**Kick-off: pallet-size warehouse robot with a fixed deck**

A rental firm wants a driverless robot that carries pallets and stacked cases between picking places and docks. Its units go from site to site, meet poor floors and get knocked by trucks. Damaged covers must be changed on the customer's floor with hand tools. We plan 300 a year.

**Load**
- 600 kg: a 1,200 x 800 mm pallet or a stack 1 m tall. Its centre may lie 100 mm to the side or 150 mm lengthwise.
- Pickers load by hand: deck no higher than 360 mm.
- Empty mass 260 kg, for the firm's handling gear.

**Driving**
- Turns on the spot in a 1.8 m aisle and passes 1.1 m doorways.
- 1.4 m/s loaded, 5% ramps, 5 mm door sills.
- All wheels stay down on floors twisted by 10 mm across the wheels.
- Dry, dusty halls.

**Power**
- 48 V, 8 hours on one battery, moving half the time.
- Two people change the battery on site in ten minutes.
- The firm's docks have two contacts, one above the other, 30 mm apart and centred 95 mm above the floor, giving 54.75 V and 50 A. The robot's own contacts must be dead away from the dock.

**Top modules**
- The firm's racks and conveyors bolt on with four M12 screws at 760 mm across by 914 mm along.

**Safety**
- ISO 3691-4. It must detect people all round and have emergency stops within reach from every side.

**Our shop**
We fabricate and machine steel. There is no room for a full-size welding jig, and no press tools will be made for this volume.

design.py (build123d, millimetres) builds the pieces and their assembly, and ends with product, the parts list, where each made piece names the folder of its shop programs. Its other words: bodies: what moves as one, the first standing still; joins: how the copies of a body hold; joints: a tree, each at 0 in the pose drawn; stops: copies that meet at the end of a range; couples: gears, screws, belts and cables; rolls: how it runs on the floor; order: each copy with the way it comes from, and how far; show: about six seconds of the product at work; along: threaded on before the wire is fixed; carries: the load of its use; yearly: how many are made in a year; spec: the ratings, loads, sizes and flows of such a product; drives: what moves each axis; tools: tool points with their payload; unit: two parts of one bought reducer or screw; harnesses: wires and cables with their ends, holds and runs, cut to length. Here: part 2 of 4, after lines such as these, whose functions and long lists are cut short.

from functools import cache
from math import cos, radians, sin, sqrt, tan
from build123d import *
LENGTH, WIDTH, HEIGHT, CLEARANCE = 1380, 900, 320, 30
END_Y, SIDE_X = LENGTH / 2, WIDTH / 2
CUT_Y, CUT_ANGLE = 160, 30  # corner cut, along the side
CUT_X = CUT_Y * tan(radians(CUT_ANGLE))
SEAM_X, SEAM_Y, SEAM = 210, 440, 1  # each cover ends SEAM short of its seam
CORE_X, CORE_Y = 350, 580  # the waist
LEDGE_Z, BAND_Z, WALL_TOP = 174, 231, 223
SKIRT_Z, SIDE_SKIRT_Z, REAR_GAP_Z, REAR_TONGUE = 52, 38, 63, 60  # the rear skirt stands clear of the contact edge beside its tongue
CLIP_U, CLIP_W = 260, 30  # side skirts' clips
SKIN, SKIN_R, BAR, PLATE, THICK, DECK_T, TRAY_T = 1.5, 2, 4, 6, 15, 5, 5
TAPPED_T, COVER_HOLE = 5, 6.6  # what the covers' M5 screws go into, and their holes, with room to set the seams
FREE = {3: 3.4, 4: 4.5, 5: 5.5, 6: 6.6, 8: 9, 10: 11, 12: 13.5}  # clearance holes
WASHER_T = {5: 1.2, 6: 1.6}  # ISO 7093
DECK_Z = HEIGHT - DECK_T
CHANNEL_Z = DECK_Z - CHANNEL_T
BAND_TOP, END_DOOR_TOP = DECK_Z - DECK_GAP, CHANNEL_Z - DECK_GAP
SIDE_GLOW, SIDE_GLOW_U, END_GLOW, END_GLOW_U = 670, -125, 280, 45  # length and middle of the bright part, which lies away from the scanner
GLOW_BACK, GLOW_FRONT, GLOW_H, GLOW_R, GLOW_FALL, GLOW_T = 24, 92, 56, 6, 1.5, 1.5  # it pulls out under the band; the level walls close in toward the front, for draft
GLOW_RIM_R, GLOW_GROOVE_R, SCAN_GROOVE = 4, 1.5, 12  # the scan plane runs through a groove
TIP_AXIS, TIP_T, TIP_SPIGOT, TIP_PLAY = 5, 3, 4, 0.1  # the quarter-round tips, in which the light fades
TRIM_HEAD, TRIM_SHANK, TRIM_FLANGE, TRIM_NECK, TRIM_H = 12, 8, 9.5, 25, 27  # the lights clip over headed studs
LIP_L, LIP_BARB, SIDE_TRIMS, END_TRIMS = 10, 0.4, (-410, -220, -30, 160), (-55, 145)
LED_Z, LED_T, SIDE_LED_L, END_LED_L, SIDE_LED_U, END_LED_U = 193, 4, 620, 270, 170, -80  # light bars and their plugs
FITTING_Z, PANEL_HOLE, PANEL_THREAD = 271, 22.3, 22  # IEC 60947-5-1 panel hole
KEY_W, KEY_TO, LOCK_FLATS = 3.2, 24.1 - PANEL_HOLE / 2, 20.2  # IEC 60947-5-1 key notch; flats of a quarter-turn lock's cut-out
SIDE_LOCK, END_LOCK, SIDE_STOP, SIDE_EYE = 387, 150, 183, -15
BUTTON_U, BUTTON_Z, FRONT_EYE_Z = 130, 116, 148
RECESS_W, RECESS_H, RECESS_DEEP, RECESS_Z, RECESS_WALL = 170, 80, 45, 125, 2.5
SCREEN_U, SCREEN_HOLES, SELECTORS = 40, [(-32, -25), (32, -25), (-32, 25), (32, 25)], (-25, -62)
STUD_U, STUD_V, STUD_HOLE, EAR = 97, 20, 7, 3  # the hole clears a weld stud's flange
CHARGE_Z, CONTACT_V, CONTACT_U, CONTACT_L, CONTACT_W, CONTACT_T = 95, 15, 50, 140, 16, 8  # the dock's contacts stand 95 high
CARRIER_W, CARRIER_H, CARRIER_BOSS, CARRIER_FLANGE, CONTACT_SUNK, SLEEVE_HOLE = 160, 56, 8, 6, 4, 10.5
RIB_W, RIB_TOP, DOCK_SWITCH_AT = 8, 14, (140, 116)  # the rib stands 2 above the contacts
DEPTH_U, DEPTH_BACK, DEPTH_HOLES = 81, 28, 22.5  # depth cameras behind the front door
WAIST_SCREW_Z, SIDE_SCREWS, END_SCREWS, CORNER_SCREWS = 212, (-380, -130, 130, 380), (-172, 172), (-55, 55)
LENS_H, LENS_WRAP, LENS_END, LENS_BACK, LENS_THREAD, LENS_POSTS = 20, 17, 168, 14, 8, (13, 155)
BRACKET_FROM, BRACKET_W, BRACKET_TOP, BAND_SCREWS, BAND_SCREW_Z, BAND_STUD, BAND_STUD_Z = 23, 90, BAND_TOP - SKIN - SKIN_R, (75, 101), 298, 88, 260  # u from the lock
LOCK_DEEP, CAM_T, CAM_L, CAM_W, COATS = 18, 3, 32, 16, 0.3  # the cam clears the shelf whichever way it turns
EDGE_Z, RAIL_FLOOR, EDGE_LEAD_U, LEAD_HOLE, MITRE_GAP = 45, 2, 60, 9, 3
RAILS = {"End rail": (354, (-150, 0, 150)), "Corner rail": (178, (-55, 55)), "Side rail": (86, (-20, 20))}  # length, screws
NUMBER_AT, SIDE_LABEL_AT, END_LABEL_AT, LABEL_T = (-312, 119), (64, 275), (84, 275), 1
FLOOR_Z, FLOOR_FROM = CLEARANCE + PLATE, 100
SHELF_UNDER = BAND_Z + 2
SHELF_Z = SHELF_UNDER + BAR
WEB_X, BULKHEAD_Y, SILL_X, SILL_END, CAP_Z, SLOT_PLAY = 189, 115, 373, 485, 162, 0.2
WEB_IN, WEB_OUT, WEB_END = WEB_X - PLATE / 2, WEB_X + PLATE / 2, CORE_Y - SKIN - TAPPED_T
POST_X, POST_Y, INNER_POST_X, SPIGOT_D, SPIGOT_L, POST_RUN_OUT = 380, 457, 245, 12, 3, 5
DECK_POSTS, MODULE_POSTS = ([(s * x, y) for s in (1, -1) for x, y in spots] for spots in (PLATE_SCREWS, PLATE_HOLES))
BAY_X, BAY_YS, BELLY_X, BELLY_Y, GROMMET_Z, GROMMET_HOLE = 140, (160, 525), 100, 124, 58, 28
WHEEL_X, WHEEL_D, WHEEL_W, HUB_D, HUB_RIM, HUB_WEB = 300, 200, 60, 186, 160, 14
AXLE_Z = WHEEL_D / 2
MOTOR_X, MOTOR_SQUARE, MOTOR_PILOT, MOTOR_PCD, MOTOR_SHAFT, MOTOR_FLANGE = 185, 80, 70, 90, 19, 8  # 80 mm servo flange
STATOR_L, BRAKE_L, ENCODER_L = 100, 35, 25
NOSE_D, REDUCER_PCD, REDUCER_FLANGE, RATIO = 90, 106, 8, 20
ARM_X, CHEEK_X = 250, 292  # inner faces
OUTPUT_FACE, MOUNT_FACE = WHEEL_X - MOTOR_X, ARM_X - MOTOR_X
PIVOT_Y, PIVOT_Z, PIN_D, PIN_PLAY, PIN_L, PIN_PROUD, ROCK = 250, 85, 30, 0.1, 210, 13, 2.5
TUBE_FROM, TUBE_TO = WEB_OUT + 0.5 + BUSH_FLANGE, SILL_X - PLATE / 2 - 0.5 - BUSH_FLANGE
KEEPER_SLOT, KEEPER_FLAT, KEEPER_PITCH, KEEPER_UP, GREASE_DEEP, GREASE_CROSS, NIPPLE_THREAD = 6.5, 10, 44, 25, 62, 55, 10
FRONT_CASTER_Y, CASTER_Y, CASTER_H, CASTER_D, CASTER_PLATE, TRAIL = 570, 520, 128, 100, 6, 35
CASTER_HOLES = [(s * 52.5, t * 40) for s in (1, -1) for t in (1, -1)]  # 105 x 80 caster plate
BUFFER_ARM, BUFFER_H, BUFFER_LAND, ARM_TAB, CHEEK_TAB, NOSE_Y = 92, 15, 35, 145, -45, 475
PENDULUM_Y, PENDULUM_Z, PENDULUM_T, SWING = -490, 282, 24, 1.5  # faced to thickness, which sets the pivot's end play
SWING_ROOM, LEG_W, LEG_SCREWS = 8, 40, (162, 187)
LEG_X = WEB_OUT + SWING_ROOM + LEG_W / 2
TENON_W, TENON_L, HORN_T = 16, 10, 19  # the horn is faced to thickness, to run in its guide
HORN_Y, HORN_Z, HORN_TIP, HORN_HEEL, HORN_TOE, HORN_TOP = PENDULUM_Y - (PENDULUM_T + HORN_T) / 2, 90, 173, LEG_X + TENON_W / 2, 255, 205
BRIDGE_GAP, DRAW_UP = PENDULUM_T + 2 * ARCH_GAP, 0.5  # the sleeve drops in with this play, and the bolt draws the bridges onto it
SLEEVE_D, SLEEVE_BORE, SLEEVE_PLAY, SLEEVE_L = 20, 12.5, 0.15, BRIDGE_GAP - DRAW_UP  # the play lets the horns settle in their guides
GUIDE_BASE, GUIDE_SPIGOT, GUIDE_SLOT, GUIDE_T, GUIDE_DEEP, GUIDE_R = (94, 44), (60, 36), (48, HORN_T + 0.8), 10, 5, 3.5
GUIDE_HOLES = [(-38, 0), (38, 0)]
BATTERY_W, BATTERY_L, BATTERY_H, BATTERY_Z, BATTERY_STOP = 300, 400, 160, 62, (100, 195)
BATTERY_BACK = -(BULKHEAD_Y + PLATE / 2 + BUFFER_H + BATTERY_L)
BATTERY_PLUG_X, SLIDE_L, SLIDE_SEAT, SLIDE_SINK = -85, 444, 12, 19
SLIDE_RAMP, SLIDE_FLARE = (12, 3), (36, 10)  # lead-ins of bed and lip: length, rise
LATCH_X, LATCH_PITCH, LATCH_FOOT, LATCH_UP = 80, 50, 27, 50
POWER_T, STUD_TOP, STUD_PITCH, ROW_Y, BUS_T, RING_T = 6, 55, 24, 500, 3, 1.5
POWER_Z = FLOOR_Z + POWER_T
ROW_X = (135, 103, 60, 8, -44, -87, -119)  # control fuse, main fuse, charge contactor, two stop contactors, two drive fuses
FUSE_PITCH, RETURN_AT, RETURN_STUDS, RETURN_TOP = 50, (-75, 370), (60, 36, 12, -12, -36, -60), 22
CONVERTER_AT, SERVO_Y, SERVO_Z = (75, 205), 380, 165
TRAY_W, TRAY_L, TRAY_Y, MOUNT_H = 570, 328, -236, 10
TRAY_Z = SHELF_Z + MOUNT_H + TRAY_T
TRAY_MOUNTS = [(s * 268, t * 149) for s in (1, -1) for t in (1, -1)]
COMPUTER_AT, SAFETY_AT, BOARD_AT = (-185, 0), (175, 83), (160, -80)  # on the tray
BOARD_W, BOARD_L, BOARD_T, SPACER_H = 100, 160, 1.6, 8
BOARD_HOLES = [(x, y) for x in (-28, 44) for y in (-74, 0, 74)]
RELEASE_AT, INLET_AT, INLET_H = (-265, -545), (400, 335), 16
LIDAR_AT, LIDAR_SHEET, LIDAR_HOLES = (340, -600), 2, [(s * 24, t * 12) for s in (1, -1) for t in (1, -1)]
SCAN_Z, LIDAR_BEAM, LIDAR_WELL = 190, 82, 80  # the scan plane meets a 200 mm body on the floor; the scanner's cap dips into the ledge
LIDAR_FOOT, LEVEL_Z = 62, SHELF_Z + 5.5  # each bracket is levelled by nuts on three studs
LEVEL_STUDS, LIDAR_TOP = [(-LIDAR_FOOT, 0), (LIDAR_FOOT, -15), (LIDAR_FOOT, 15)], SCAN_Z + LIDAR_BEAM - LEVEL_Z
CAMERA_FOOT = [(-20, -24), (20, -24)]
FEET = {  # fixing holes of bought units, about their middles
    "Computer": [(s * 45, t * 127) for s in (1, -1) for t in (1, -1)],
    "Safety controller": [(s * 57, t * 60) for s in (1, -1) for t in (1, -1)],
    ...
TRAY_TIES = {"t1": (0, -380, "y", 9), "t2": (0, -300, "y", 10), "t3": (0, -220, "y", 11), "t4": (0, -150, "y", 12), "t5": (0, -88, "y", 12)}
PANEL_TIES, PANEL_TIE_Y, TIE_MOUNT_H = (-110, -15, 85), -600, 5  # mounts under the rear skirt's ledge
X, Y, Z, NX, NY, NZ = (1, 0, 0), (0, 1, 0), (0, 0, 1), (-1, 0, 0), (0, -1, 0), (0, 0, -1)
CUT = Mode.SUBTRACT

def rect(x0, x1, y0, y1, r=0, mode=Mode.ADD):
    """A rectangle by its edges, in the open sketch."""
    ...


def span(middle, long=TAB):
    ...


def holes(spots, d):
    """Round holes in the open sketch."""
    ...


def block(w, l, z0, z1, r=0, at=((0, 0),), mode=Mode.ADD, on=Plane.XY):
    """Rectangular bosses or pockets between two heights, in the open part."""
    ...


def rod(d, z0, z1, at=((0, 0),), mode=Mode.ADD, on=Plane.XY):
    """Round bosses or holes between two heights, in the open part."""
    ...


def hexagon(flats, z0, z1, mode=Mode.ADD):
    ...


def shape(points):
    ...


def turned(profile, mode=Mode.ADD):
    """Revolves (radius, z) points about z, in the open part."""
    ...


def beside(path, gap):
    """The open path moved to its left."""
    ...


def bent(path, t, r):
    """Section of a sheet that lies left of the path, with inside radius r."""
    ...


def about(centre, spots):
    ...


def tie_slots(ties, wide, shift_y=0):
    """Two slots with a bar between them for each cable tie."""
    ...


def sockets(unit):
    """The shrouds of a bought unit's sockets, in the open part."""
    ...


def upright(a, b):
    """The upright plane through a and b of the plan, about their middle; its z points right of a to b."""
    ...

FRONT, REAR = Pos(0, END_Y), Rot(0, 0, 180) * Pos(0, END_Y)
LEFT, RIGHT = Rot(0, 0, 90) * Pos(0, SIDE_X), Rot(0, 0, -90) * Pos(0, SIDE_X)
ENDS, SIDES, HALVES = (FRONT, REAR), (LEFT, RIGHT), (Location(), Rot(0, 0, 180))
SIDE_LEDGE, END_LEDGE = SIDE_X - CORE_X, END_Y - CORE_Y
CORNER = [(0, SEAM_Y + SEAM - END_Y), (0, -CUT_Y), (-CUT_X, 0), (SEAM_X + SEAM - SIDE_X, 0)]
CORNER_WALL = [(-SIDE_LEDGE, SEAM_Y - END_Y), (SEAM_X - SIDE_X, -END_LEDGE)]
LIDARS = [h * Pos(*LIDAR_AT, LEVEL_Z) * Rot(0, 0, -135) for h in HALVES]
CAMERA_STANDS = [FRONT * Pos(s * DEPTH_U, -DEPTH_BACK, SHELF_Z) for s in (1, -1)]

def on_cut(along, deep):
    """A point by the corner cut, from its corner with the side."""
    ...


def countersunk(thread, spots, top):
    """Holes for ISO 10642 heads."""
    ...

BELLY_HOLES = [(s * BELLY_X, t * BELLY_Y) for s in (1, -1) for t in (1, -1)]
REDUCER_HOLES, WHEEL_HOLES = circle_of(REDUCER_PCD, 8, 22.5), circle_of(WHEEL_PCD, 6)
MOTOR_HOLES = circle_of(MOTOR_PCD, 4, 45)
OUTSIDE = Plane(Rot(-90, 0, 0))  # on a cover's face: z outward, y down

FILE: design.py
def skirt_section(half, foot, ledge, screws, led):
    """Skirt, ledge and waist wall in one fold, in the open part."""
    extrude(Plane.YZ * bent([(0, foot), (0, LEDGE_Z), (-ledge, LEDGE_Z), (-ledge, WALL_TOP)], SKIN, SKIN_R), amount=half - SEAM, both=True)
    wall = OUTSIDE.offset(-ledge)
    rod(COVER_HOLE, -SKIN, 0, [(u, -WAIST_SCREW_Z) for u in screws], CUT, wall)
    block(12, 8, -SKIN, 0, 1, [(led, -LED_Z)], CUT, wall)


def panel_holes(spots):
    rod(PANEL_HOLE, -SKIN, 0, [(u, -z) for u, z in spots], CUT, OUTSIDE)


def key_notches(spots, z0, z1, on=Plane.XY):
    """The notch above a panel hole that stops a switch turning, in the open part."""
    block(KEY_W, KEY_TO, z0, z1, at=[(u, v - KEY_TO / 2) for u, v in spots], mode=CUT, on=on)


def make_side_skirt():
    with BuildPart() as skirt:
        skirt_section(SEAM_Y, SIDE_SKIRT_Z, SIDE_LEDGE, SIDE_SCREWS, SIDE_LED_U)
    return skirt.part


def make_skirt_clip():
    """Spot welded inside a side skirt, it hooks the lower edge over the bumper bar. About the bar's top."""
    back = -SKIN - BAR - 0.5
    with BuildPart() as clip:
        extrude(Plane.YZ * bent([(back, -5), (back, 3), (-SKIN, 15), (-SKIN, 35)], SKIN, SKIN_R), amount=CLIP_W / 2, both=True)
    return clip.part


def make_trim_stud():
    with BuildPart() as stud:
        rod(TRIM_SHANK, 0, TRIM_NECK)
        rod(TRIM_FLANGE, 0, 0.8)
        rod(TRIM_HEAD, TRIM_NECK, TRIM_H)
    return stud.part


def make_rear_skirt():
    with BuildPart() as skirt:
        skirt_section(SEAM_X, SKIRT_Z, END_LEDGE, END_SCREWS, END_LED_U)
        block(RECESS_W, RECESS_H, -SKIN, 0, 2, [(0, -RECESS_Z)], CUT, OUTSIDE)
        panel_holes([(s * BUTTON_U, BUTTON_Z) for s in (1, -1)])
        block(SEAM_X, 2 * (REAR_GAP_Z - SKIRT_Z), -SKIN, 0, 3, [(s * (REAR_TONGUE + SEAM_X / 2), -SKIRT_Z) for s in (1, -1)], CUT, OUTSIDE)
    return skirt.part


def make_front_skirt():
    with BuildPart() as skirt:
        skirt_section(SEAM_X, SKIRT_Z, END_LEDGE, END_SCREWS, END_LED_U)
        block(CARRIER_W + 1, CARRIER_H + 1, -SKIN, 0, 4, [(0, -CHARGE_Z)], CUT, OUTSIDE)
        panel_holes([(0, FRONT_EYE_Z), DOCK_SWITCH_AT])
    return skirt.part


@cache
def make_corner_skirt():
    """A ledge with three faces folded down and the waist wall folded up."""
    bend, relief = SKIN + SKIN_R, 0.8
    rim, inside = beside(CORNER, bend), beside(CORNER, SKIN)
    diagonal = sum(CORNER_WALL[0]) + SKIN_R * sqrt(2)
    with BuildPart() as skirt:
        with BuildSketch(Plane.XY.offset(LEDGE_Z - SKIN)):
            Polygon(*rim, (rim[-1][0], diagonal - rim[-1][0]), (diagonal - rim[0][1], rim[0][1]), align=None)
        extrude(amount=SKIN)
        for k in range(3):
            face = upright(CORNER[k], CORNER[k + 1])
            along = lambda p: face.to_local_coords(Vector(*p)).X
            start, stop = along(rim[k]) + relief * (k > 0), along(rim[k + 1]) - relief * (k < 2)
            across = Plane(face.origin, face.z_dir, -face.x_dir)
            fold = bent([(0, SKIRT_Z), (0, LEDGE_Z), (-bend - 1, LEDGE_Z)], SKIN, SKIN_R)
            extrude(across.offset(-start) * fold, amount=stop - start, dir=face.x_dir)
            start, stop = along(inside[k]) + 0.15 * (k > 0), along(inside[k + 1]) - 0.15 * (k < 2)  # below the fold the faces close up
            block(stop - start, LEDGE_Z - bend - 1.5 - SKIRT_Z, -SKIN, 0, at=[((start + stop) / 2, (LEDGE_Z - bend - 1.5 + SKIRT_Z) / 2)], on=face)
        wall = upright(*CORNER_WALL)
        fold = bent([(SKIN_R + 1, LEDGE_Z), (0, LEDGE_Z), (0, WALL_TOP)], SKIN, SKIN_R)
        extrude(Plane(wall.origin, wall.z_dir, -wall.x_dir) * fold, amount=(CORE_X - SEAM_X) / sqrt(2) - 2, both=True)
        rod(COVER_HOLE, -SKIN, 0, [(u, WAIST_SCREW_Z) for u in CORNER_SCREWS], CUT, wall)
    return skirt.part


def make_scanner_skirt():
    with BuildPart() as skirt:
        add(make_corner_skirt())
        mirror(about=Plane.YZ, mode=Mode.REPLACE)
        rod(LIDAR_WELL, LEDGE_Z - SKIN, LEDGE_Z, [(SIDE_X - LIDAR_AT[0], -LIDAR_AT[1] - END_Y)], CUT)
    return skirt.part


GROOVE_LOW, GROOVE_HIGH = span(SCAN_Z - LEDGE_Z, SCAN_GROOVE)
GLOW_FACE = [(GLOW_FRONT, 0), (GLOW_FRONT, GROOVE_LOW - GLOW_FALL), (GLOW_BACK, GROOVE_LOW), (GLOW_BACK, GROOVE_HIGH),
             (GLOW_FRONT, GROOVE_HIGH + GLOW_FALL), (GLOW_FRONT, GLOW_H - GLOW_FALL), (GLOW_BACK, GLOW_H)]
GLOW_RADII = (GLOW_RIM_R, -GLOW_GROOVE_R, -GLOW_GROOVE_R, GLOW_R, GLOW_R)  # of its corners; the hollow ones are negative


def glow_wall(near, far):
    """Section of the wall between two depths behind a waist light's face."""
    with BuildSketch() as section:
        Polygon(*beside(GLOW_FACE, near), *beside(GLOW_FACE, far)[::-1], align=None)
        for depth in (near, far):
            for corner, r in zip(beside(GLOW_FACE, depth)[1:], GLOW_RADII):
                fillet(section.vertices().sort_by_distance((*corner, 0))[0], abs(r - depth))
    return section.sketch


def diffuser_section():
    """The face, and an inner wall with two barbed lips. The light bar shines in under them."""
    stud, head, back = WAIST_SCREW_Z - LEDGE_Z, TRIM_HEAD / 2, GLOW_BACK - GLOW_T
    root = back + LIP_L
    lip = [(root, head), (root, head + GLOW_T), (back, head + GLOW_T), (back, head + LIP_BARB), (TRIM_NECK - 1, head - LIP_BARB), (TRIM_NECK - LIP_BARB, head - LIP_BARB), (TRIM_NECK, head)]
    with BuildSketch() as section:
        add(glow_wall(0, GLOW_T))
        rect(root, root + GLOW_T, stud - head - GLOW_T, GLOW_H - 1)
        for s in (1, -1):
            Polygon(*[(y, stud + s * z) for y, z in lip[::s]], align=None)
    return section.sketch


def diffuser(long):
    """Opal profile that fills the waist from the ledge to the band."""
    with BuildPart() as part:
        extrude(Plane.YZ * diffuser_section(), amount=long / 2, both=True)
    return part.part


def make_side_diffuser():
    return diffuser(SIDE_GLOW)


def make_end_diffuser():
    return diffuser(END_GLOW)


TIP_FACE = Rot(0, 0, 45)  # its two faces lie either side of y
TIP_SECTION = TIP_FACE * Plane.XZ.location * Pos(-TIP_AXIS, 0)


def make_diffuser_tip():
    """Rounds a diffuser off to the waist wall. It has no lamp, so the light dies away in it. With tongues on both its faces it fits either end."""
    start, stop = GLOW_BACK + LIP_L + TIP_PLAY, GLOW_FRONT - GLOW_R
    with BuildSketch() as roots:
        add(glow_wall(GLOW_T + TIP_PLAY, TIP_T))
        rect(start, stop, GROOVE_HIGH, GLOW_H, mode=Mode.INTERSECT)
    plan = shape([(0, 0), (0, -TIP_SPIGOT), (stop - 1.2 * TIP_SPIGOT, -TIP_SPIGOT), (stop, 0)])
    with BuildPart() as tip:
        extrude(TIP_SECTION * roots.sketch, amount=TIP_SPIGOT, taper=3)
        extrude(TIP_FACE * Pos(-TIP_AXIS, 0) * plan, amount=GLOW_H, dir=Z, mode=Mode.INTERSECT)
        mirror(about=Plane.YZ)
        revolve(TIP_SECTION * glow_wall(0, TIP_T), Axis.Z, 90)
    return tip.part


def light_bar(name, long):
    with BuildPart() as bar:
        block(long, 10, 0, LED_T)
        sockets(name)
    return bar.part


STUDS = [(s * STUD_U, t * STUD_V) for s in (1, -1) for t in (1, -1)]


def make_recess():
    """Service recess, about the inner face of the rear skirt."""
    back = SKIN - RECESS_DEEP
    with BuildPart() as recess:
        with BuildSketch():
            RectangleRounded(RECESS_W + 2 * RECESS_WALL, RECESS_H + 2 * RECESS_WALL, 2 + RECESS_WALL)
        extrude(amount=back - RECESS_WALL, taper=1)
        block(2 * STUD_U + 18, 2 * STUD_V + 20, -EAR, 0, 5)
        with BuildSketch():
            RectangleRounded(RECESS_W, RECESS_H, 2)
        extrude(amount=back, taper=1, mode=CUT)
        _, floor, *ears, _ = recess.faces().filter_by(Plane.XY).sort_by(Axis.Z)
        fillet([*floor.edges(), *[ear.edges().filter_by(Axis.Y).sort_by_distance((0, 0, 0))[0] for ear in ears]], 1)
        rod(STUD_HOLE, -EAR, 0, STUDS, CUT)
        rod(PANEL_HOLE, back - RECESS_WALL, back, [(u, 0) for u in (*SELECTORS, SCREEN_U)], CUT)
        key_notches([(u, 0) for u in SELECTORS], back - RECESS_WALL, back)
        rod(FREE[3], back - RECESS_WALL, back, about((SCREEN_U, 0), SCREEN_HOLES), CUT)
    return recess.part


CONTACT_HOLES = [(s * CONTACT_U, t * CONTACT_V) for t in (-1, 1) for s in (1, -1)]
CARRIER_BASE, CARRIER_R, CONTACT_POCKET = (2 * STUD_U + 20, CARRIER_H + 8), 4, (CONTACT_L + 0.6, CONTACT_W + 0.6, 5.3)


def make_charge_carrier():
    with BuildPart() as carrier:
        block(*CARRIER_BASE, -CARRIER_FLANGE, 0)
        block(CARRIER_W, CARRIER_H, 0, CARRIER_BOSS, CARRIER_R)
        block(CARRIER_W, RIB_W, CARRIER_BOSS, RIB_TOP)  # keeps flat steel from bridging the contacts
        block(*CONTACT_POCKET[:2], CARRIER_BOSS - CONTACT_SUNK, CARRIER_BOSS, CONTACT_POCKET[2], [(0, CONTACT_V), (0, -CONTACT_V)], CUT)
        rod(STUD_HOLE, -CARRIER_FLANGE, 0, STUDS, CUT)
        rod(SLEEVE_HOLE, -CARRIER_FLANGE, CARRIER_BOSS, CONTACT_HOLES, CUT)
    return carrier.part


def make_charge_contact():
    with BuildPart() as contact:
        block(CONTACT_L, CONTACT_W, 0, CONTACT_T, 5)
        countersunk(6, [(-CONTACT_U, 0), (CONTACT_U, 0)], CONTACT_T)
    return contact.part


# Contact edges: out from the skirt, up from their middle. The skirts stand in the step behind the rail.
RAIL_SECTION = [(-SKIN, -10), (8, -10), (8, -6.3), (6.5, -6.3), (6.5, -7), (RAIL_FLOOR, -7), (RAIL_FLOOR, 7), (6.5, 7), (6.5, 6.3), (8, 6.3), (8, 10), (0.4, 10), (0.4, 6), (-SKIN, 6)]
EDGE_HALF = [(4.6, 6.9), (6.45, 6.9), (6.45, 6.25), (8, 6.25), (8, 10.05), (1, 10.05), (1, 11.5), (13, 10.5), (18, 7), (19.5, 2.5)]
CUT_MIDDLE = (SIDE_X - CUT_X / 2, END_Y - CUT_Y / 2)
RAIL_PLACES = {
    "End rail": [h * Pos(s * (RAILS["End rail"][0] / 2 + 0.5), END_Y, EDGE_Z) for h in HALVES for s in (1, -1)],
    "Corner rail": [h * Pos(s * CUT_MIDDLE[0], CUT_MIDDLE[1], EDGE_Z) * Rot(0, 0, s * (CUT_ANGLE - 90)) for h in HALVES for s in (1, -1)],
    "Side rail": [h * Pos(s * SIDE_X, SEAM_Y + SEAM + RAILS["Side rail"][0] / 2, EDGE_Z) * Rot(0, 0, -s * 90) for h in HALVES for s in (1, -1)],
}
RAIL_LEADS = [s * (RAILS["End rail"][0] / 2 + 0.5 - EDGE_LEAD_U) for s in (1, -1)]


def edge_rail(name, leads=()):
    long, screws = RAILS[name]
    with BuildPart() as rail:
        extrude(Plane.YZ * shape(RAIL_SECTION), amount=long / 2, both=True)
        rod(FREE[4], -SKIN, RAIL_FLOOR, [(u, 0) for u in screws], CUT, OUTSIDE)
        if leads:
            rod(LEAD_HOLE, -SKIN, RAIL_FLOOR, [(u, 0) for u in leads], CUT, OUTSIDE)
    return rail.part


def make_end_rail():
    return edge_rail("End rail", RAIL_LEADS)


def make_corner_rail():
    return edge_rail("Corner rail")


def make_side_rail():
    return edge_rail("Side rail")


def make_contact_edge():
    """Switching rubber profile with two mitred corners, about the middle of the end."""
    path = [(0.2, 0, 0), (SIDE_X - CUT_X, 0, 0), (SIDE_X, -CUT_Y, 0), (SIDE_X, CORNER[0][1], 0)]
    with BuildPart() as edge:
        with BuildLine() as way:
            Polyline(*path)
        with BuildSketch(Plane.YZ.offset(path[0][0])):
            Polygon(*[(y, -z) for y, z in EDGE_HALF], *EDGE_HALF[::-1], align=None)
            rect(11, 17, -4.5, 4.5, mode=CUT)
        sweep(path=way.wire(), transition=Transition.RIGHT)
        mitre = Plane(Pos(*path[1]) * Rot(0, 0, (CUT_ANGLE - 90) / 2))
        block(MITRE_GAP, 20, -15, 15, at=[(0, 21)], mode=CUT, on=mitre)  # the lip is slit at the sharper corner
        rod(7, -9, 5, [(EDGE_LEAD_U, 0)], on=OUTSIDE)  # boot of its lead
    return edge.part


def make_number_plate():
    with BuildPart() as plate:
        with BuildSketch() as plan:
            Rectangle(205, 86)
            fillet(plan.vertices().group_by(Axis.X)[-1].sort_by(Axis.Y)[-1], 25)
        extrude(amount=LABEL_T)
    return plate.part


def make_code_plate():
    with BuildPart() as plate:
        block(100, 50, 0, LABEL_T, 2)
    return plate.part


# ======== Upper band
def door_section(half, top, lock, stop):
    """A channel that hooks under the shelf and over the band brackets, with the cut-outs of two locks and a stop button, in the open part."""
    extrude(Plane.YZ * bent([(-14, BAND_Z), (0, BAND_Z), (0, top), (-14, top)], SKIN, SKIN_R), amount=half - SEAM, both=True)
    with BuildSketch() as flatted:
        with Locations((-lock, -FITTING_Z), (lock, -FITTING_Z)):
            Circle(PANEL_HOLE / 2)
        rect(-half, half, *span(-FITTING_Z, LOCK_FLATS), mode=Mode.INTERSECT)
    extrude(OUTSIDE * flatted.sketch, amount=SKIN, dir=NY, mode=CUT)
    panel_holes([(stop, FITTING_Z)])
    key_notches([(stop, -FITTING_Z)], -SKIN, 0, OUTSIDE)


def make_side_door():
    with BuildPart() as door:
        door_section(SEAM_Y, BAND_TOP, SIDE_LOCK, SIDE_STOP)
        panel_holes([(SIDE_EYE, FITTING_Z)])
    return door.part


def make_rear_door():
    with BuildPart() as door:
        door_section(SEAM_X, END_DOOR_TOP, END_LOCK, 0)
    return door.part


def make_front_door():
    with BuildPart() as door:
        door_section(SEAM_X, END_DOOR_TOP, END_LOCK, 0)
        block(88, 23, -SKIN, 0, 10, [(s * DEPTH_U, -FITTING_Z) for s in (1, -1)], CUT, OUTSIDE)
    return door.part


@cache
def make_corner_band():
    play = 0.2
    window = [(5, -LENS_WRAP - play), on_cut(0, -8), on_cut(LENS_END + play, -5), on_cut(LENS_END + play, 5), (-5, -LENS_WRAP - play)]
    with BuildPart() as band:
        extrude(Plane.XY.offset(BAND_Z) * bent(CORNER, SKIN, SKIN_R), amount=BAND_TOP - BAND_Z, dir=Z)
        extrude(Pos(0, -CUT_Y, FITTING_Z) * shape(window), amount=LENS_H / 2 + play, both=True, mode=CUT)
        rod(COVER_HOLE, -SKIN, 0, [(SIDE_LOCK + u - END_Y, BAND_SCREW_Z) for u in BAND_SCREWS], CUT, Plane.YZ)
    return band.part


def make_scanner_band():
    with BuildPart() as band:
        add(make_corner_band())
        mirror(about=Plane.YZ, mode=Mode.REPLACE)
    return band.part


LENS_PLANE = Plane((0, 0, 0), (*on_cut(1, 0), 0), (*on_cut(0, 1), 0))  # x along the corner cut, z inward


def make_lens():
    """Fills the window of a corner band; its ears are bonded behind the band, and two posts carry the board."""
    body, ear, mitre = 6, 11, tan(radians(CUT_ANGLE / 2))
    with BuildPart() as lens:
        with BuildSketch() as plan:
            Polygon((-SKIN, -LENS_WRAP - ear), (-SKIN, -LENS_WRAP), (0, SKIN - LENS_WRAP), (0, 0), on_cut(LENS_END, 0), on_cut(LENS_END, SKIN), on_cut(LENS_END + ear, SKIN),
                    on_cut(LENS_END + ear, body), (-body, -body * mitre), (-body, -LENS_WRAP - ear), align=None)
            fillet(plan.vertices().sort_by_distance((0, 0, 0))[0], SKIN + SKIN_R)
        extrude(amount=LENS_H / 2, both=True)
        block(10, LENS_H, body - 1, LENS_BACK, at=[(u, 0) for u in LENS_POSTS], on=LENS_PLANE)
        rod(3, LENS_BACK - LENS_THREAD, LENS_BACK, [(u, 0) for u in LENS_POSTS], CUT, LENS_PLANE)
        rod(2.5, LENS_BACK - LENS_THREAD - 2, LENS_BACK, [(u, 0) for u in LENS_POSTS], CUT, LENS_PLANE)
    return lens.part


LAMP_PITCH = LENS_POSTS[1] - LENS_POSTS[0]
LAMP_L = LAMP_PITCH + 10


def make_indicator_board():
    with BuildPart() as board:
        block(LAMP_L, LENS_H, 0, BOARD_T)
        rod(3.2, 0, BOARD_T, [(-LAMP_PITCH / 2, 0), (LAMP_PITCH / 2, 0)], CUT)
    return board.part

# ======== Bought panel fittings: the panel's face is z = 0
def barrel(deep):
    turned([(0, 0), (0, -deep), (9.5, -deep), (9.5, -12), (PANEL_THREAD / 2, -12), (PANEL_THREAD / 2, 0)])


def key_lug():
    block(KEY_W - 0.4, 3, 0.1 - SKIN, 0, at=[(0, 1.8 - KEY_TO)])


def make_panel_nut():
    with BuildPart() as nut:
        hexagon(27, 0, 5)
        rod(PANEL_THREAD, 0, 5, mode=CUT)
    return nut.part


STOP_TRAVEL = 4


def make_stop_button():
    with BuildPart() as body:
        barrel(32)
        turned([(0, 0), (25, 0), (25, 2), (24, 3), (17, 3), (16, 11), (0, 11)])
        turned([(0, 11), (6.05, 11), (6.05, 8), (8.05, 8), (8.05, 6 - STOP_TRAVEL), (0, 6 - STOP_TRAVEL)], CUT)
        key_lug()
        sockets("Stop button")
    return body.part


def make_stop_head():
    with BuildPart() as head:
        turned([(0, 6), (8, 6), (8, 8), (6, 8), (6, 15.2), (14, 15.2), (15, 17), (15, 27), (13, 30), (0, 31)])
    return head.part


def push_button(unit):
    with BuildPart() as button:
        barrel(32)
        turned([(0, 0), (13.5, 0), (13.5, 1), (12, 2.5), (9.5, 2.5), (9.5, 1.5), (8.5, 1.5), (8.5, 3), (0, 3)])
        sockets(unit)
    return button.part


def rotary_switch(unit):
    with BuildPart() as selector:
        barrel(32)
        turned([(0, 0), (14.5, 0), (14.5, 6), (13, 8), (0, 8)])
        block(7, 24, 8, 22, 3)
        key_lug()
        sockets(unit)
    return selector.part


def make_dock_switch():
    with BuildPart() as switch:
        barrel(32)
        turned([(0, 0), (14, 0), (14, 2), (13, 3), (0, 3)])
        sockets("Dock switch")
    return switch.part


def make_round_camera():
    with BuildPart() as camera:
        barrel(24)
        turned([(0, 0), (16, 0), (16, 1.5), (15, 2.5), (9, 2.5), (9, 0.5), (0, 0.5)])
        sockets("Round camera")
    return camera.part


def make_camera_glass():
    with BuildPart() as glass:
        rod(18, 0.5, 2)
    return glass.part


def make_cam_lock():
    with BuildPart() as lock:
        barrel(LOCK_DEEP)
        block(PANEL_THREAD, 4, -LOCK_DEEP, 0, at=[(0, s * (LOCK_FLATS / 2 + 1.85)) for s in (1, -1)], mode=CUT)
        turned([(0, 0), (14, 0), (14, 3), (12, 5.5), (8, 5.5), (8, 4.5), (0, 4.5)])
        block(2, 9, 0, 4.5, mode=CUT)  # keyway
        block(8, 8, -LOCK_DEEP - CAM_T + 0.2, -LOCK_DEEP)
        rod(5, -LOCK_DEEP - CAM_T, -10, mode=CUT)
    return lock.part


def make_lock_cam():
    grip = SKIN + TAPPED_T + COATS  # door and bracket, with their powder
    with BuildPart() as cam:
        extrude(Plane.XZ * bent([(CAM_L, -grip), (18, -grip), (15, -LOCK_DEEP), (-10, -LOCK_DEEP)], CAM_T, 1), amount=CAM_W / 2, both=True)
        block(8.1, 8.1, -LOCK_DEEP - CAM_T, -LOCK_DEEP, mode=CUT)
    return cam.part


def make_screen():
    with BuildPart() as screen:
        block(86, 76, 0, RECESS_DEEP - 3, 3)
        block(72, 54, RECESS_DEEP - 4, RECESS_DEEP, 1, mode=CUT)
        rod(3, 0, 8, SCREEN_HOLES, CUT)
        sockets("Screen")
    return screen.part


# ======== Sensors and their brackets
def make_lidar():
    """Hangs from its base, with its optics down in the waist."""
    with BuildPart() as lidar:
        with BuildSketch():
            Circle(39)
            rect(-39, 39, -40, 0)
        extrude(amount=-48)
        turned([(0, -48), (0, -106), (30, -106), (33, -103), (35, -62), (35, -48)])
        rod(4, -8, 0, LIDAR_HOLES, CUT)
        sockets("Lidar")
    return lidar.part


def make_lidar_bracket():
    half = [(-LIDAR_FOOT - 9, 0), (-43, 0), (-43, LIDAR_TOP)]
    with BuildPart() as bracket:
        extrude(Plane.XZ * bent(half + [(-x, z) for x, z in half[::-1]], LIDAR_SHEET, LIDAR_SHEET), amount=23, both=True)
        rod(FREE[4], LIDAR_TOP, LIDAR_TOP + LIDAR_SHEET, LIDAR_HOLES, CUT)
        rod(FREE[5], 0, LIDAR_SHEET, LEVEL_STUDS, CUT)
    return bracket.part


def make_depth_camera():
    with BuildPart() as camera:
        block(90, 25, 0, 25, 11)
        rod(10, 24, 25, [(-30, 0), (-8, 0), (14, 0), (30, 0)], CUT)
        rod(3, 0, 6, [(-DEPTH_HOLES, 0), (DEPTH_HOLES, 0)], CUT)
        sockets("Depth camera")
    return camera.part


STAND_W, STAND_T, STAND_PLUG = 60, 4, 18
STAND_SECTION = [(-35, 0), (0, 0), (0, 50), (-STAND_T, 50), (-STAND_T, STAND_T), (-35, STAND_T)]


def make_camera_stand():
    """A length of aluminium angle."""
    eye = FITTING_Z - SHELF_Z
    with BuildPart() as stand:
        with BuildSketch(Plane.YZ):
            Polygon(*STAND_SECTION, align=None)
        extrude(amount=STAND_W / 2, both=True)
        rod(FREE[4], 0, STAND_T, CAMERA_FOOT, CUT)
        rod(FREE[3], -STAND_T, 0, [(-DEPTH_HOLES, -eye), (DEPTH_HOLES, -eye)], CUT, OUTSIDE)
        rod(STAND_PLUG, -STAND_T, 0, [(0, -eye)], CUT, OUTSIDE)
    return stand.part


def make_aerial():
    with BuildPart() as aerial:
        turned([(0, -12), (17, -12), (20, -9), (20, 0), (6, 0), (6, 12), (0, 12)])
        sockets("Aerial")
    return aerial.part


def make_speaker():
    with BuildPart() as speaker:
        block(52, 80, 0, 3, 20)
        turned([(0, 3), (25, 3), (25, 10), (20, 12), (20, 26), (0, 26)])
        turned([(0, 0), (21, 0), (6, 7), (0, 7)], CUT)
        rod(FREE[4], 0, 3, FEET["Speaker"], CUT)
        sockets("Speaker")
    return speaker.part


# ======== Battery and electrics
def make_battery():
    """About the lower edge of its rear face."""
    back = Plane.XZ
    with BuildPart() as battery:
        block(BATTERY_W, BATTERY_L, 0, BATTERY_H, 5, [(0, BATTERY_L / 2)])
        block(46, 27, 98, 140, at=[(BATTERY_PLUG_X, -13.5)])
        block(110, 12, 0, 32, at=[(0, BATTERY_H / 2)], on=back)  # handle
        block(90, 12, 0, 24, at=[(0, BATTERY_H / 2)], mode=CUT, on=back)
        rod(6, -12, 0, [(LATCH_X + s * LATCH_PITCH / 2, FLOOR_Z + LATCH_UP - BATTERY_Z) for s in (1, -1)], CUT, back)
        sockets("Battery")
    return battery.part


SLIDE_SECTION = (-16, BATTERY_W / 2 + 1 - BAY_X, 24, BATTERY_Z - FLOOR_Z, 38)  # inner side, lip, outer side, bed, top
SLIDE_HOLES = [(0, s * (BAY_YS[1] - BAY_YS[0]) / 2) for s in (1, -1)]


def make_battery_slide():
    """Ramped and flared at both ends, so that it serves on either side."""
    inner, lip, outer, bed, top = SLIDE_SECTION
    crest = SLIDE_L / 2 - SLIDE_RAMP[0]
    ramp = [(SLIDE_L / 2, 0), (SLIDE_L / 2, bed - SLIDE_RAMP[1]), (crest, bed)]
    flare = [(outer, crest), (lip + SLIDE_FLARE[1], crest), (lip, crest - SLIDE_FLARE[0])]
    with BuildPart() as slide:
        with BuildSketch(Plane.YZ.offset(inner)):
            Polygon(*ramp, *[(-y, z) for y, z in ramp[::-1]], align=None)
        extrude(amount=outer - inner)
        with BuildSketch(Plane.XY.offset(bed)):
            Polygon(*flare, *[(x, -y) for x, y in flare[::-1]], align=None)
        extrude(amount=top - bed)
        rod(FREE[6], 0, bed, SLIDE_HOLES, CUT)
        rod(SLIDE_SINK, SLIDE_SEAT, bed, SLIDE_HOLES, CUT)
    return slide.part


def make_battery_latch():
    spots = (-LATCH_PITCH / 2, LATCH_PITCH / 2)
    with BuildPart() as latch:
        extrude(Plane.YZ * bent([(-LATCH_FOOT - 12, 0), (0, 0), (0, LATCH_UP + 12)], BAR, BAR), amount=40, both=True)
        rod(FREE[6], 0, BAR, [(x, -LATCH_FOOT) for x in spots], CUT)
        rod(FREE[6], 0, BAR, [(x, LATCH_UP) for x in spots], CUT, Plane.XZ)
    return latch.part


INLET_L = 48


def make_charge_socket():
    """An SB50 housing, its mouth toward +x."""
    with BuildPart() as socket:
        block(INLET_L, 36.5, 0, INLET_H, 1.5)
        block(16, 14, INLET_H / 2, INLET_H - 1.5, at=[(INLET_L / 2 - 8, s * 8.5) for s in (1, -1)], mode=CUT)
        rod(FREE[3], 0, INLET_H, FEET["Charge socket"], CUT)
    return socket.part


def make_grommet():
    r, t = GROMMET_HOLE / 2, PLATE / 2
    half = [(r - 4, t + 3), (r + 1.5, t + 3), (r + 1.5, t), (r, t)]
    with BuildPart() as grommet:
        turned(half + [(x, -z) for x, z in half[::-1]])
    return grommet.part


CONVERTERS = [(s * CONVERTER_AT[0], CONVERTER_AT[1]) for s in (1, -1)]
FUSES = [(x, ROW_Y - (STUD_PITCH + FUSE_PITCH) / 2) for x in ROW_X[:2] + ROW_X[5:]]
CONTACTORS = [(x, ROW_Y) for x in ROW_X[2:5]]
POWER_FEET = [p for unit, spots in (("Converter", CONVERTERS), ("Fuse holder", FUSES), ("Contactor", CONTACTORS), ("Return bus", [RETURN_AT])) for c in spots for p in about(c, FEET[unit])]
TRAY_FEET = about(COMPUTER_AT, FEET["Computer"]) + about(SAFETY_AT, FEET["Safety controller"])


def make_power_plate():
    with BuildPart() as plate:
        with BuildSketch():
            rect(-172, 172, 132, 545, 8)
            rect(-20, 20, 100, 340, 8, CUT)  # the battery cable is tied to the floor here
            holes([(s * BAY_X, y) for s in (1, -1) for y in BAY_YS], FREE[6])
            holes(POWER_FEET, 4)
        extrude(amount=POWER_T)
    return plate.part


def make_tray():
    with BuildPart() as tray:
        with BuildSketch():
            RectangleRounded(TRAY_W, TRAY_L, 10)
            holes(TRAY_MOUNTS, FREE[4])
            holes(TRAY_FEET, 4)
            holes(about(BOARD_AT, BOARD_HOLES), 3)
            tie_slots(TRAY_TIES, 5, TRAY_Y)
        extrude(amount=TRAY_T)
    return tray.part


def bus_bar(studs):
    with BuildPart() as bar:
        with BuildSketch():
            rect(-10, studs[0] - studs[-1] + 10, -8, 8, 3)
            holes([(x - studs[-1], 0) for x in studs], FREE[6])
        extrude(amount=BUS_T)
    return bar.part


def make_plus_bar():
    return bus_bar(ROW_X[:4])


def make_link_bar():
    return bus_bar(ROW_X[3:5])


def make_drive_bar():
    return bus_bar(ROW_X[4:])


def make_control_board():
    with BuildPart() as board:
        block(BOARD_W, BOARD_L, 0, BOARD_T)
        rod(3.2, 0, BOARD_T, BOARD_HOLES, CUT)
    return board.part


FOOT_T = 3


def cased(unit, w, l, h, fins=0):
    """A bought unit on its fixing flange, in the open part."""
    block(max(w, 2 * max(x for x, _ in FEET[unit]) + 12), max(l, 2 * max(y for _, y in FEET[unit]) + 12), 0, FOOT_T, 3)
    block(w, l, FOOT_T, h, 3)
    if fins:
        block(w, 5, h - 6, h, at=[(0, (k - (fins - 1) / 2) * 11) for k in range(fins)], mode=CUT)
    rod(FREE[4], 0, FOOT_T, FEET[unit], CUT)


def plain_unit(unit, w, l, h, fins=0, case=None):
    with BuildPart() as part:
        cased(case or unit, w, l, h, fins)
        sockets(unit)
    return part.part


STUD_L = 14
TERMINALS = {"Contactor": ([(0, -STUD_PITCH / 2), (0, STUD_PITCH / 2)], STUD_TOP), "Fuse holder": ([(0, -FUSE_PITCH / 2), (0, FUSE_PITCH / 2)], STUD_TOP),
             "Return bus": ([(x, 0) for x in RETURN_STUDS], RETURN_TOP)}


def make_contactor():
    with BuildPart() as contactor:
        cased("Contactor", 30, 30, 10)
        rod(46, 0, STUD_TOP)
        rod(6, STUD_TOP, STUD_TOP + STUD_L, TERMINALS["Contactor"][0])
        sockets("Contactor")
    return contactor.part


def make_fuse_holder():
    with BuildPart() as holder:
        cased("Fuse holder", 26, 72, STUD_TOP)
        block(18, 22, STUD_TOP, STUD_TOP + 9, 2)
        rod(6, STUD_TOP, STUD_TOP + STUD_L, TERMINALS["Fuse holder"][0])
    return holder.part


def make_return_bus():
    with BuildPart() as bus:
        cased("Return bus", 144, 22, RETURN_TOP)
        rod(6, RETURN_TOP, RETURN_TOP + STUD_L, TERMINALS["Return bus"][0])
    return bus.part


def make_tray_mount():
    with BuildPart() as mount:
        turned([(0, -6), (2, -6), (2, 0), (7.5, 0), (7.5, MOUNT_H), (2, MOUNT_H), (2, 4), (0, 4)])
    return mount.part


# ======== Standard parts
def make_spacer():
    with BuildPart() as spacer:
        hexagon(5.5, 0, SPACER_H)
        rod(3, -5, 0)
        rod(3, 2, SPACER_H, mode=CUT)
    return spacer.part


def large_washer(d):
    with BuildPart() as washer:
        rod(3 * d, 0, WASHER_T[d])
        rod({5: 5.3, 6: 6.4}[d], 0, WASHER_T[d], mode=CUT)
    return washer.part


def make_flange_nut():
    with BuildPart() as nut:
        hexagon(10, 0, 6)
        rod(14.2, 0, 1.1)
        rod(6, 0, 6, mode=CUT)
    return nut.part


def make_contact_sleeve():
    """Passes through the carrier, so that the contact's screw is drawn up on metal only."""
    long = CARRIER_FLANGE + CARRIER_BOSS - CONTACT_SUNK
    with BuildPart() as sleeve:
        rod(10, -long, 0)
        rod(6.4, -long, 0, mode=CUT)
    return sleeve.part


def make_weld_stud():
    with BuildPart() as stud:
        rod(5, 0, 16)
        rod(6.5, 0, 0.8)
    return stud.part


def make_tie_mount():
    with BuildPart() as mount:
        block(20, 20, 0, 1.5, 2)
        block(10, 6, 1.5, TIE_MOUNT_H)
        block(6, 6, 1.5, TIE_MOUNT_H - 1.5, mode=CUT)
    return mount.part


def make_level_stud():
    with BuildPart() as stud:
        rod(5, 0, 20)
        chamfer(stud.edges().sort_by(Axis.Z)[-1], 0.6)
    return stud.part


HEADS = {"ISO4762": {3: (5.5, 2.5), 4: (7, 3), 5: (8.5, 4), 6: (10, 5), 8: (13, 6), 10: (16, 8), 12: (18, 10)}, "ISO7380": {4: (7.6, 2.5), 5: (9.5, 3)}, "ISO10642": {5: (11.2, 3), 6: (13.44, 4)}}  # head, key
NUTS = {"ISO7040 M5": (5, 8, 4.7), "ISO4035 M5": (5, 8, 2.5), "ISO4032 M6": (6, 10, 5.2), "ISO4035 M12x1": (12, 18, 6), "ISO7040 M12": (12, 18, 10.8)}  # thread, flats, height


@cache
def standard(name):
    """A screw or nut by its designation."""
    with BuildPart() as part:
        if name in NUTS:
            d, flats, high = NUTS[name]
            hexagon(flats, 0, high)
            if name.startswith(("ISO7040", "ISO7040")):  # collar of the nylon insert
                turned([(0, high), (0.75 * d, high), (0.64 * d, high + 0.3 * d), (0, high + 0.3 * d)])
            rod(d, 0, 2 * high, mode=CUT)
        else:
            kind, size = name.split(" M")
            d, long = map(int, size.split("x"))
            (head, key), r = HEADS[kind][d], d / 2
            crown = {"ISO4762": [(r, 0), (head / 2, 0), (head / 2, d), (0, d)], "ISO10642": [(r, r - head / 2), (head / 2, 0), (0, 0)],
                     "ISO7380": [(r, 0), (head / 2, 0), (head / 2, 0.08 * d), (0.38 * head, 0.36 * d), (0.2 * head, 0.55 * d), (0, 0.55 * d)]}[kind]
            turned([(0, -long), (r - 0.4, -long), (r, 0.4 - long), *crown])
            hexagon(key, crown[-1][1] - 0.45 * d, crown[-1][1], CUT)
    return part.part


# ======== Where the copies stand
FLIP = Rot(180, 0, 0)


def at(face, u, z, deep=0):
    """On a face of the body, with z outward."""
    return face * Pos(u, -deep, z) * Rot(-90, 0, 0)


def on_waist(ends, sides):
    """On the waist walls, at the height of their screws."""
    return [at(face, u, WAIST_SCREW_Z, ledge) for faces, ledge, us in ((ENDS, END_LEDGE, ends), (SIDES, SIDE_LEDGE, sides)) for face in faces for u in us]


def spread(places, spots, z=0, turn=Location()):
    return [p * Pos(x, y, z) * turn for p in places for x, y in spots]


def outboard(x, y, z):
    """Right, then left, with z pointing out of the side and y forward."""
    return [Pos(s * x, y, z) * Rot(0, s * 90, 0) for s in (1, -1)]


def handed(x, y, z, t):
    """A level plate on the right, and the same plate turned over on the left."""
    return [Pos(x, y, z), Pos(-x, y, z + t) * Rot(0, 180, 0)]


HOME, MIDDLE = [Location()], [(0, 0)]
GEARMOTORS, WHEELS = outboard(MOTOR_X, 0, AXLE_Z), outboard(WHEEL_X, 0, AXLE_Z)
KEEPERS = [p * Rot(0, 0, s * 90) for p, s in zip(outboard(SILL_X + PLATE / 2, PIVOT_Y, PIVOT_Z), (1, -1))]
CASTERS = [Pos(s * WHEEL_X, y, CASTER_H) for y in (FRONT_CASTER_Y, -CASTER_Y) for s in (1, -1)]
PENDULUM = Pos(0, PENDULUM_Y, PENDULUM_Z)
AFT, AHEAD = Rot(90, 0, 0), Rot(-90, 0, 0)  # where z points
GUIDES = outboard(WEB_IN, HORN_Y, HORN_Z)
CORNERS, SCANNER_CORNERS = ([h * Pos(s * SIDE_X, END_Y) for h in HALVES] for s in (1, -1))
LENSES = [p * Pos(0, -CUT_Y, FITTING_Z) for p in CORNERS] + [p * Pos(0, -CUT_Y, FITTING_Z) * Rot(0, 180, 0) for p in SCANNER_CORNERS]
LAMPS = [p * LENS_PLANE.location * Pos(sum(LENS_POSTS) / 2, 0, LENS_BACK + BOARD_T) * FLIP for p in LENSES]
DOORS = [(FRONT, END_LOCK), (REAR, END_LOCK), (LEFT, SIDE_LOCK), (RIGHT, SIDE_LOCK)]
LOCKS = [at(face, s * u, FITTING_Z) * Rot(0, 0, 90 - 90 * s) for face, u in DOORS for s in (1, -1)]
STOPS = [at(face, 0, FITTING_Z) for face in ENDS] + [at(face, SIDE_STOP, FITTING_Z) for face in SIDES]
EYES = [at(FRONT, 0, FRONT_EYE_Z)] + [at(face, SIDE_EYE, FITTING_Z) for face in SIDES]
BUTTONS, DOCK_SWITCH = [at(REAR, s * BUTTON_U, BUTTON_Z) for s in (-1, 1)], at(FRONT, *DOCK_SWITCH_AT)
RECESS, RECESS_BACK, CARRIER = at(REAR, 0, RECESS_Z, SKIN), at(REAR, 0, RECESS_Z, RECESS_DEEP), at(FRONT, 0, CHARGE_Z, SKIN)
KNOBS = spread([RECESS_BACK], [(u, 0) for u in SELECTORS])
BAND_STUDS = [at(face, s * (END_LOCK + BAND_STUD), BAND_STUD_Z, SKIN) * FLIP for s in (1, -1) for face in ENDS]
STUD_SEATS = spread([CARRIER], STUDS, -CARRIER_FLANGE, FLIP) + spread([RECESS], STUDS, -EAR, FLIP) + spread(BAND_STUDS, MIDDLE, TAPPED_T)
CONTACT_SEATS = spread([CARRIER], CONTACT_HOLES, -CARRIER_FLANGE, FLIP)
GLOWS = [face * Pos(END_GLOW_U, -END_LEDGE, LEDGE_Z) for face in ENDS] + [face * Pos(SIDE_GLOW_U, -SIDE_LEDGE, LEDGE_Z) for face in SIDES]
TRAY = Pos(0, TRAY_Y, TRAY_Z)
BOARD = TRAY * Pos(*BOARD_AT, SPACER_H)
SERVOS = [Location(Plane((s * WEB_IN, SERVO_Y, SERVO_Z), Y, (-s, 0, 0))) for s in (1, -1)]
SLIDES = [Pos(s * BAY_X, -sum(BAY_YS) / 2, FLOOR_Z) * Rot(0, 0, 90 - 90 * s) for s in (1, -1)]
LATCH = Pos(LATCH_X, BATTERY_BACK, FLOOR_Z)
DEPTH_CAMERAS = [at(FRONT, s * DEPTH_U, FITTING_Z, DEPTH_BACK) for s in (1, -1)]
TERMINAL_Z, NUT_H = POWER_Z + STUD_TOP, NUTS["ISO4032 M6"][2]
NEAR_Y, FAR_Y = ROW_Y - STUD_PITCH / 2, ROW_Y + STUD_PITCH / 2
RINGS = {  # studs that take a ring terminal: copy, place, the way the wire leaves
    "control plus": ("Control fuse-1", (ROW_X[0], NEAR_Y - FUSE_PITCH, TERMINAL_Z), NY),
    "battery plus": ("Main fuse-1", (ROW_X[1], NEAR_Y - FUSE_PITCH, TERMINAL_Z), NY),
    "charge plus": ("Contactor-1", (ROW_X[2], FAR_Y, TERMINAL_Z), Y),
    "socket plus": ("Contactor-1", (ROW_X[2], NEAR_Y, TERMINAL_Z + BUS_T), NY),
    "right plus": ("Drive fuse-1", (ROW_X[5], NEAR_Y - FUSE_PITCH, TERMINAL_Z), NY),
    "left plus": ("Drive fuse-2", (ROW_X[6], NEAR_Y - FUSE_PITCH, TERMINAL_Z), NY),
    **{f"{name} minus": ("Return bus-1", (RETURN_AT[0] + x, RETURN_AT[1], POWER_Z + RETURN_TOP), way)
       for name, x, way in zip(("battery", "socket", "right", "left", "control", "charge"), RETURN_STUDS, (NY, Y, NY, NY, NY, Y))},
}
AT = {
    "Floor": [h * Pos(0, 0, CLEARANCE) for h in HALVES],
    "Web": [Pos(s * WEB_X, 0) for s in (1, -1)],
    "Bulkhead": [Pos(0, s * BULKHEAD_Y) for s in (1, -1)],
    "Sill": [Pos(s * SILL_X, 0) for s in (1, -1)],
    "Cap": handed(WEB_OUT, 0, CAP_Z, PLATE),
    "Gusset": [h * Pos(WEB_OUT, t * POST_Y, SHELF_UNDER) for h, t in zip(HALVES, (1, -1))],
    "Knee": [h * Pos(WEB_OUT, -t * POST_Y, SHELF_UNDER) for h, t in zip(HALVES, (1, -1))],
    "Bridge": [PENDULUM * Pos(0, s * (BRIDGE_GAP + THICK) / 2) for s in (1, -1)],
    "Pendulum": [PENDULUM],
    "Pendulum bush": [PENDULUM * way * Pos(0, 0, -PENDULUM_T / 2) for way in (AFT, AHEAD)],
    "Pendulum sleeve": [PENDULUM * AHEAD * Pos(0, 0, -SLEEVE_L / 2)],
    "Pendulum bolt": [PENDULUM * AFT * Pos(0, 0, BRIDGE_GAP / 2 + THICK)],
    "Pendulum nut": [PENDULUM * AHEAD * Pos(0, 0, BRIDGE_GAP / 2 + THICK)],
    "Caster pad": handed(WHEEL_X, -CASTER_Y, CASTER_H, THICK),
    "Horn plate": [Pos(0, HORN_Y) * h for h in HALVES],
    "Horn screw": [Pos(s * LEG_X, HORN_Y - HORN_T / 2, z) * AFT for s in (1, -1) for z in LEG_SCREWS],
    "Horn guide": GUIDES,
    "Guide washer": spread(GUIDES, GUIDE_HOLES, -GUIDE_T, FLIP),
    "Guide screw": spread(GUIDES, GUIDE_HOLES, -GUIDE_T - WASHER_T[5], FLIP),
    "Bumper bar": [h * Pos(0, 0, EDGE_Z) for h in HALVES],
    "Waist rail": [h * Pos(0, 0, SHELF_UNDER) for h in HALVES],
    "Shelf": [Pos(0, 0, SHELF_UNDER)],
    "Deck post": spread(HOME, DECK_POSTS, SHELF_Z),
    "Module post": spread(HOME, MODULE_POSTS, SHELF_Z),
    "Band bracket": [face * Pos(s * u, -SKIN - TAPPED_T / 2, SHELF_Z) * Rot(0, 0, 90 - 90 * s) for face, u in DOORS for s in (1, -1)],
    "Load plate": [h * Pos(0, 0, DECK_Z) for h in HALVES],
    "Deck channel": [Pos(0, 0, CHANNEL_Z)], "Channel panel": [Pos(0, 0, DECK_Z)],
    "Deck screw": spread(HOME, DECK_POSTS, HEIGHT),
    "Belly plate": [Pos(0, 0, CLEARANCE) * FLIP],
    "Belly screw": spread(HOME, BELLY_HOLES, CLEARANCE - BAR, FLIP),
    "Rocker arm": [Pos(x, PIVOT_Y, PIVOT_Z) for x in (ARM_X, -ARM_X - THICK)],
    "Rocker cheek": [Pos(x, PIVOT_Y, PIVOT_Z) for x in (CHEEK_X, -CHEEK_X - THICK)],
    "Rocker pad": handed(WHEEL_X, PIVOT_Y, CASTER_H, THICK),
    "Pivot tube": outboard(TUBE_FROM, PIVOT_Y, PIVOT_Z),
    "Bush": [p * end for p in outboard(TUBE_FROM, PIVOT_Y, PIVOT_Z) for end in (Location(), Pos(0, 0, TUBE_TO - TUBE_FROM) * FLIP)],
    "Pivot pin": spread(KEEPERS, MIDDLE, PIN_PROUD),
    "Grease nipple": spread(KEEPERS, MIDDLE, PIN_PROUD),
    "Keeper": KEEPERS,
    "Keeper screw": spread(KEEPERS, [(s * KEEPER_PITCH / 2, KEEPER_UP) for s in (1, -1)], PLATE),
    "Buffer": [Pos(s * WHEEL_X, PIVOT_Y + t * BUFFER_ARM, CASTER_H + THICK) for s in (1, -1) for t in (1, -1)],
    "Battery buffer": [Pos(s * BATTERY_STOP[0], -BULKHEAD_Y - PLATE / 2, BATTERY_STOP[1]) * Rot(90, 0, 0) for s in (1, -1)],
    "Motor stator": GEARMOTORS, "Motor rotor": GEARMOTORS, "Reducer housing": GEARMOTORS, "Reducer input": GEARMOTORS, "Reducer output": GEARMOTORS,
    "Motor brake": spread(GEARMOTORS, MIDDLE, -STATOR_L),
    "Motor encoder": spread(GEARMOTORS, MIDDLE, -STATOR_L - BRAKE_L),
    "Motor screw": spread(GEARMOTORS, MOTOR_HOLES, -MOTOR_FLANGE, FLIP),
    "Reducer screw": spread(GEARMOTORS, REDUCER_HOLES, MOUNT_FACE - REDUCER_FLANGE, FLIP),
    "Wheel hub": WHEELS, "Tread": WHEELS,
    "Wheel screw": spread(WHEELS, WHEEL_HOLES, HUB_WEB),
    "Caster plate": CASTERS, "Caster fork": CASTERS,
    "Caster wheels": spread(CASTERS, [(0, -TRAIL)], CASTER_D / 2 - CASTER_H, Rot(0, 90, 0)),
    "Caster screw": spread(CASTERS, CASTER_HOLES, -CASTER_PLATE, FLIP),
    "Side skirt": SIDES, "Front skirt": [FRONT], "Rear skirt": [REAR], "Corner skirt": CORNERS, "Scanner skirt": SCANNER_CORNERS,
    "End diffuser": GLOWS[:2], "Side diffuser": GLOWS[2:],
    "Diffuser tip": [p * Pos(s * long / 2, TIP_AXIS) * Rot(0, 0, -45 * s) for p, long in zip(GLOWS, (END_GLOW, END_GLOW, SIDE_GLOW, SIDE_GLOW)) for s in (1, -1)],
    "Side light bar": [at(face, SIDE_GLOW_U, LED_Z, SIDE_LEDGE) for face in SIDES],
    "End light bar": [at(face, END_GLOW_U, LED_Z, END_LEDGE) for face in ENDS],
    "Trim stud": on_waist(END_TRIMS, SIDE_TRIMS), "Skirt screw": on_waist(END_SCREWS, SIDE_SCREWS),
    "Skirt clip": [face * Pos(s * CLIP_U, 0, 2 * EDGE_Z - CLEARANCE) for face in SIDES for s in (1, -1)],
    "Corner screw": [at(h * Pos(s * (CORE_X + SEAM_X) / 2, (CORE_Y + SEAM_Y) / 2) * Rot(0, 0, -s * 45), u, WAIST_SCREW_Z) for h in HALVES for s in (1, -1) for u in CORNER_SCREWS],
    "Number plate": [at(face, *NUMBER_AT) for face in SIDES],
    "Code plate": [at(REAR, *END_LABEL_AT)] + [at(face, *SIDE_LABEL_AT) for face in SIDES],
    "Recess": [RECESS],
    "Tie mount": spread(HOME, [(x, PANEL_TIE_Y) for x in PANEL_TIES], LEDGE_Z - SKIN, FLIP),
    "Screen": [RECESS_BACK * Pos(SCREEN_U, 0)],
    "Screen screw": spread([RECESS_BACK * Pos(SCREEN_U, 0)], SCREEN_HOLES, -RECESS_WALL, FLIP),
    "Master switch": KNOBS[:1], "Selector": KNOBS[1:], "Power button": BUTTONS[:1], "Reset button": BUTTONS[1:], "Dock switch": [DOCK_SWITCH],
    "Charge carrier": [CARRIER],
    "Charge contact": spread([CARRIER], [(0, -CONTACT_V), (0, CONTACT_V)], CARRIER_BOSS - CONTACT_SUNK),
    "Contact screw": spread([CARRIER], CONTACT_HOLES, CARRIER_BOSS - CONTACT_SUNK + CONTACT_T),
    "Contact sleeve": CONTACT_SEATS, "Contact washer": CONTACT_SEATS,
    "Contact nut": spread(CONTACT_SEATS, MIDDLE, WASHER_T[6]),
    "Weld stud": spread([CARRIER, RECESS], STUDS, 0, FLIP) + BAND_STUDS,
    "Stud washer": STUD_SEATS,
    "Stud nut": spread(STUD_SEATS, MIDDLE, WASHER_T[5]),
    **RAIL_PLACES,
    "Rail screw": [at(p, u, 0, -RAIL_FLOOR) for name, places in RAIL_PLACES.items() for p in places for u in RAILS[name][1]],
    "Contact edge": [face * Pos(0, 0, EDGE_Z) * Rot(0, a, 0) for face in ENDS for a in (0, 180)],

    "Side door": SIDES, "Front door": [FRONT], "Rear door": [REAR], "Corner band": CORNERS, "Scanner band": SCANNER_CORNERS,
    "Band screw": [at(face, s * (SIDE_LOCK + u), BAND_SCREW_Z) for face in SIDES for s in (1, -1) for u in BAND_SCREWS],
    "Lens": LENSES, "Indicator board": LAMPS,
    "Indicator screw": spread(LAMPS, [(-LAMP_PITCH / 2, 0), (LAMP_PITCH / 2, 0)], 0, FLIP),
    "Cam lock": LOCKS, "Lock cam": LOCKS,
    "Cam screw": spread(LOCKS, MIDDLE, -LOCK_DEEP - CAM_T, FLIP),
    "Stop button": STOPS, "Stop head": STOPS, "Round camera": EYES, "Camera glass": EYES,
    "Lock nut": spread(LOCKS, MIDDLE, -SKIN, FLIP * Rot(0, 0, 30)),
    "Stop nut": spread(STOPS, MIDDLE, -SKIN, FLIP),
    "Camera nut": spread(EYES, MIDDLE, -SKIN, FLIP),
    "Switch nut": spread(BUTTONS, MIDDLE, -SKIN, FLIP) + spread(KNOBS, MIDDLE, -RECESS_WALL, FLIP) + spread([DOCK_SWITCH], MIDDLE, -SKIN, FLIP),
    "Lidar bracket": LIDARS,
    "Lidar": spread(LIDARS, MIDDLE, LIDAR_TOP),
    "Lidar screw": spread(LIDARS, LIDAR_HOLES, LIDAR_TOP + LIDAR_SHEET),
    "Level stud": spread(LIDARS, LEVEL_STUDS, SHELF_UNDER - LEVEL_Z),
    "Level nut": spread(LIDARS, LEVEL_STUDS, -NUTS["ISO4035 M5"][2]),
    "Bracket nut": spread(LIDARS, LEVEL_STUDS, LIDAR_SHEET),
    "Camera stand": CAMERA_STANDS, "Depth camera": DEPTH_CAMERAS,
    "Camera screw": spread(DEPTH_CAMERAS, [(-DEPTH_HOLES, 0), (DEPTH_HOLES, 0)], -STAND_T, FLIP),
    "Stand screw": spread(CAMERA_STANDS, CAMERA_FOOT, STAND_T),
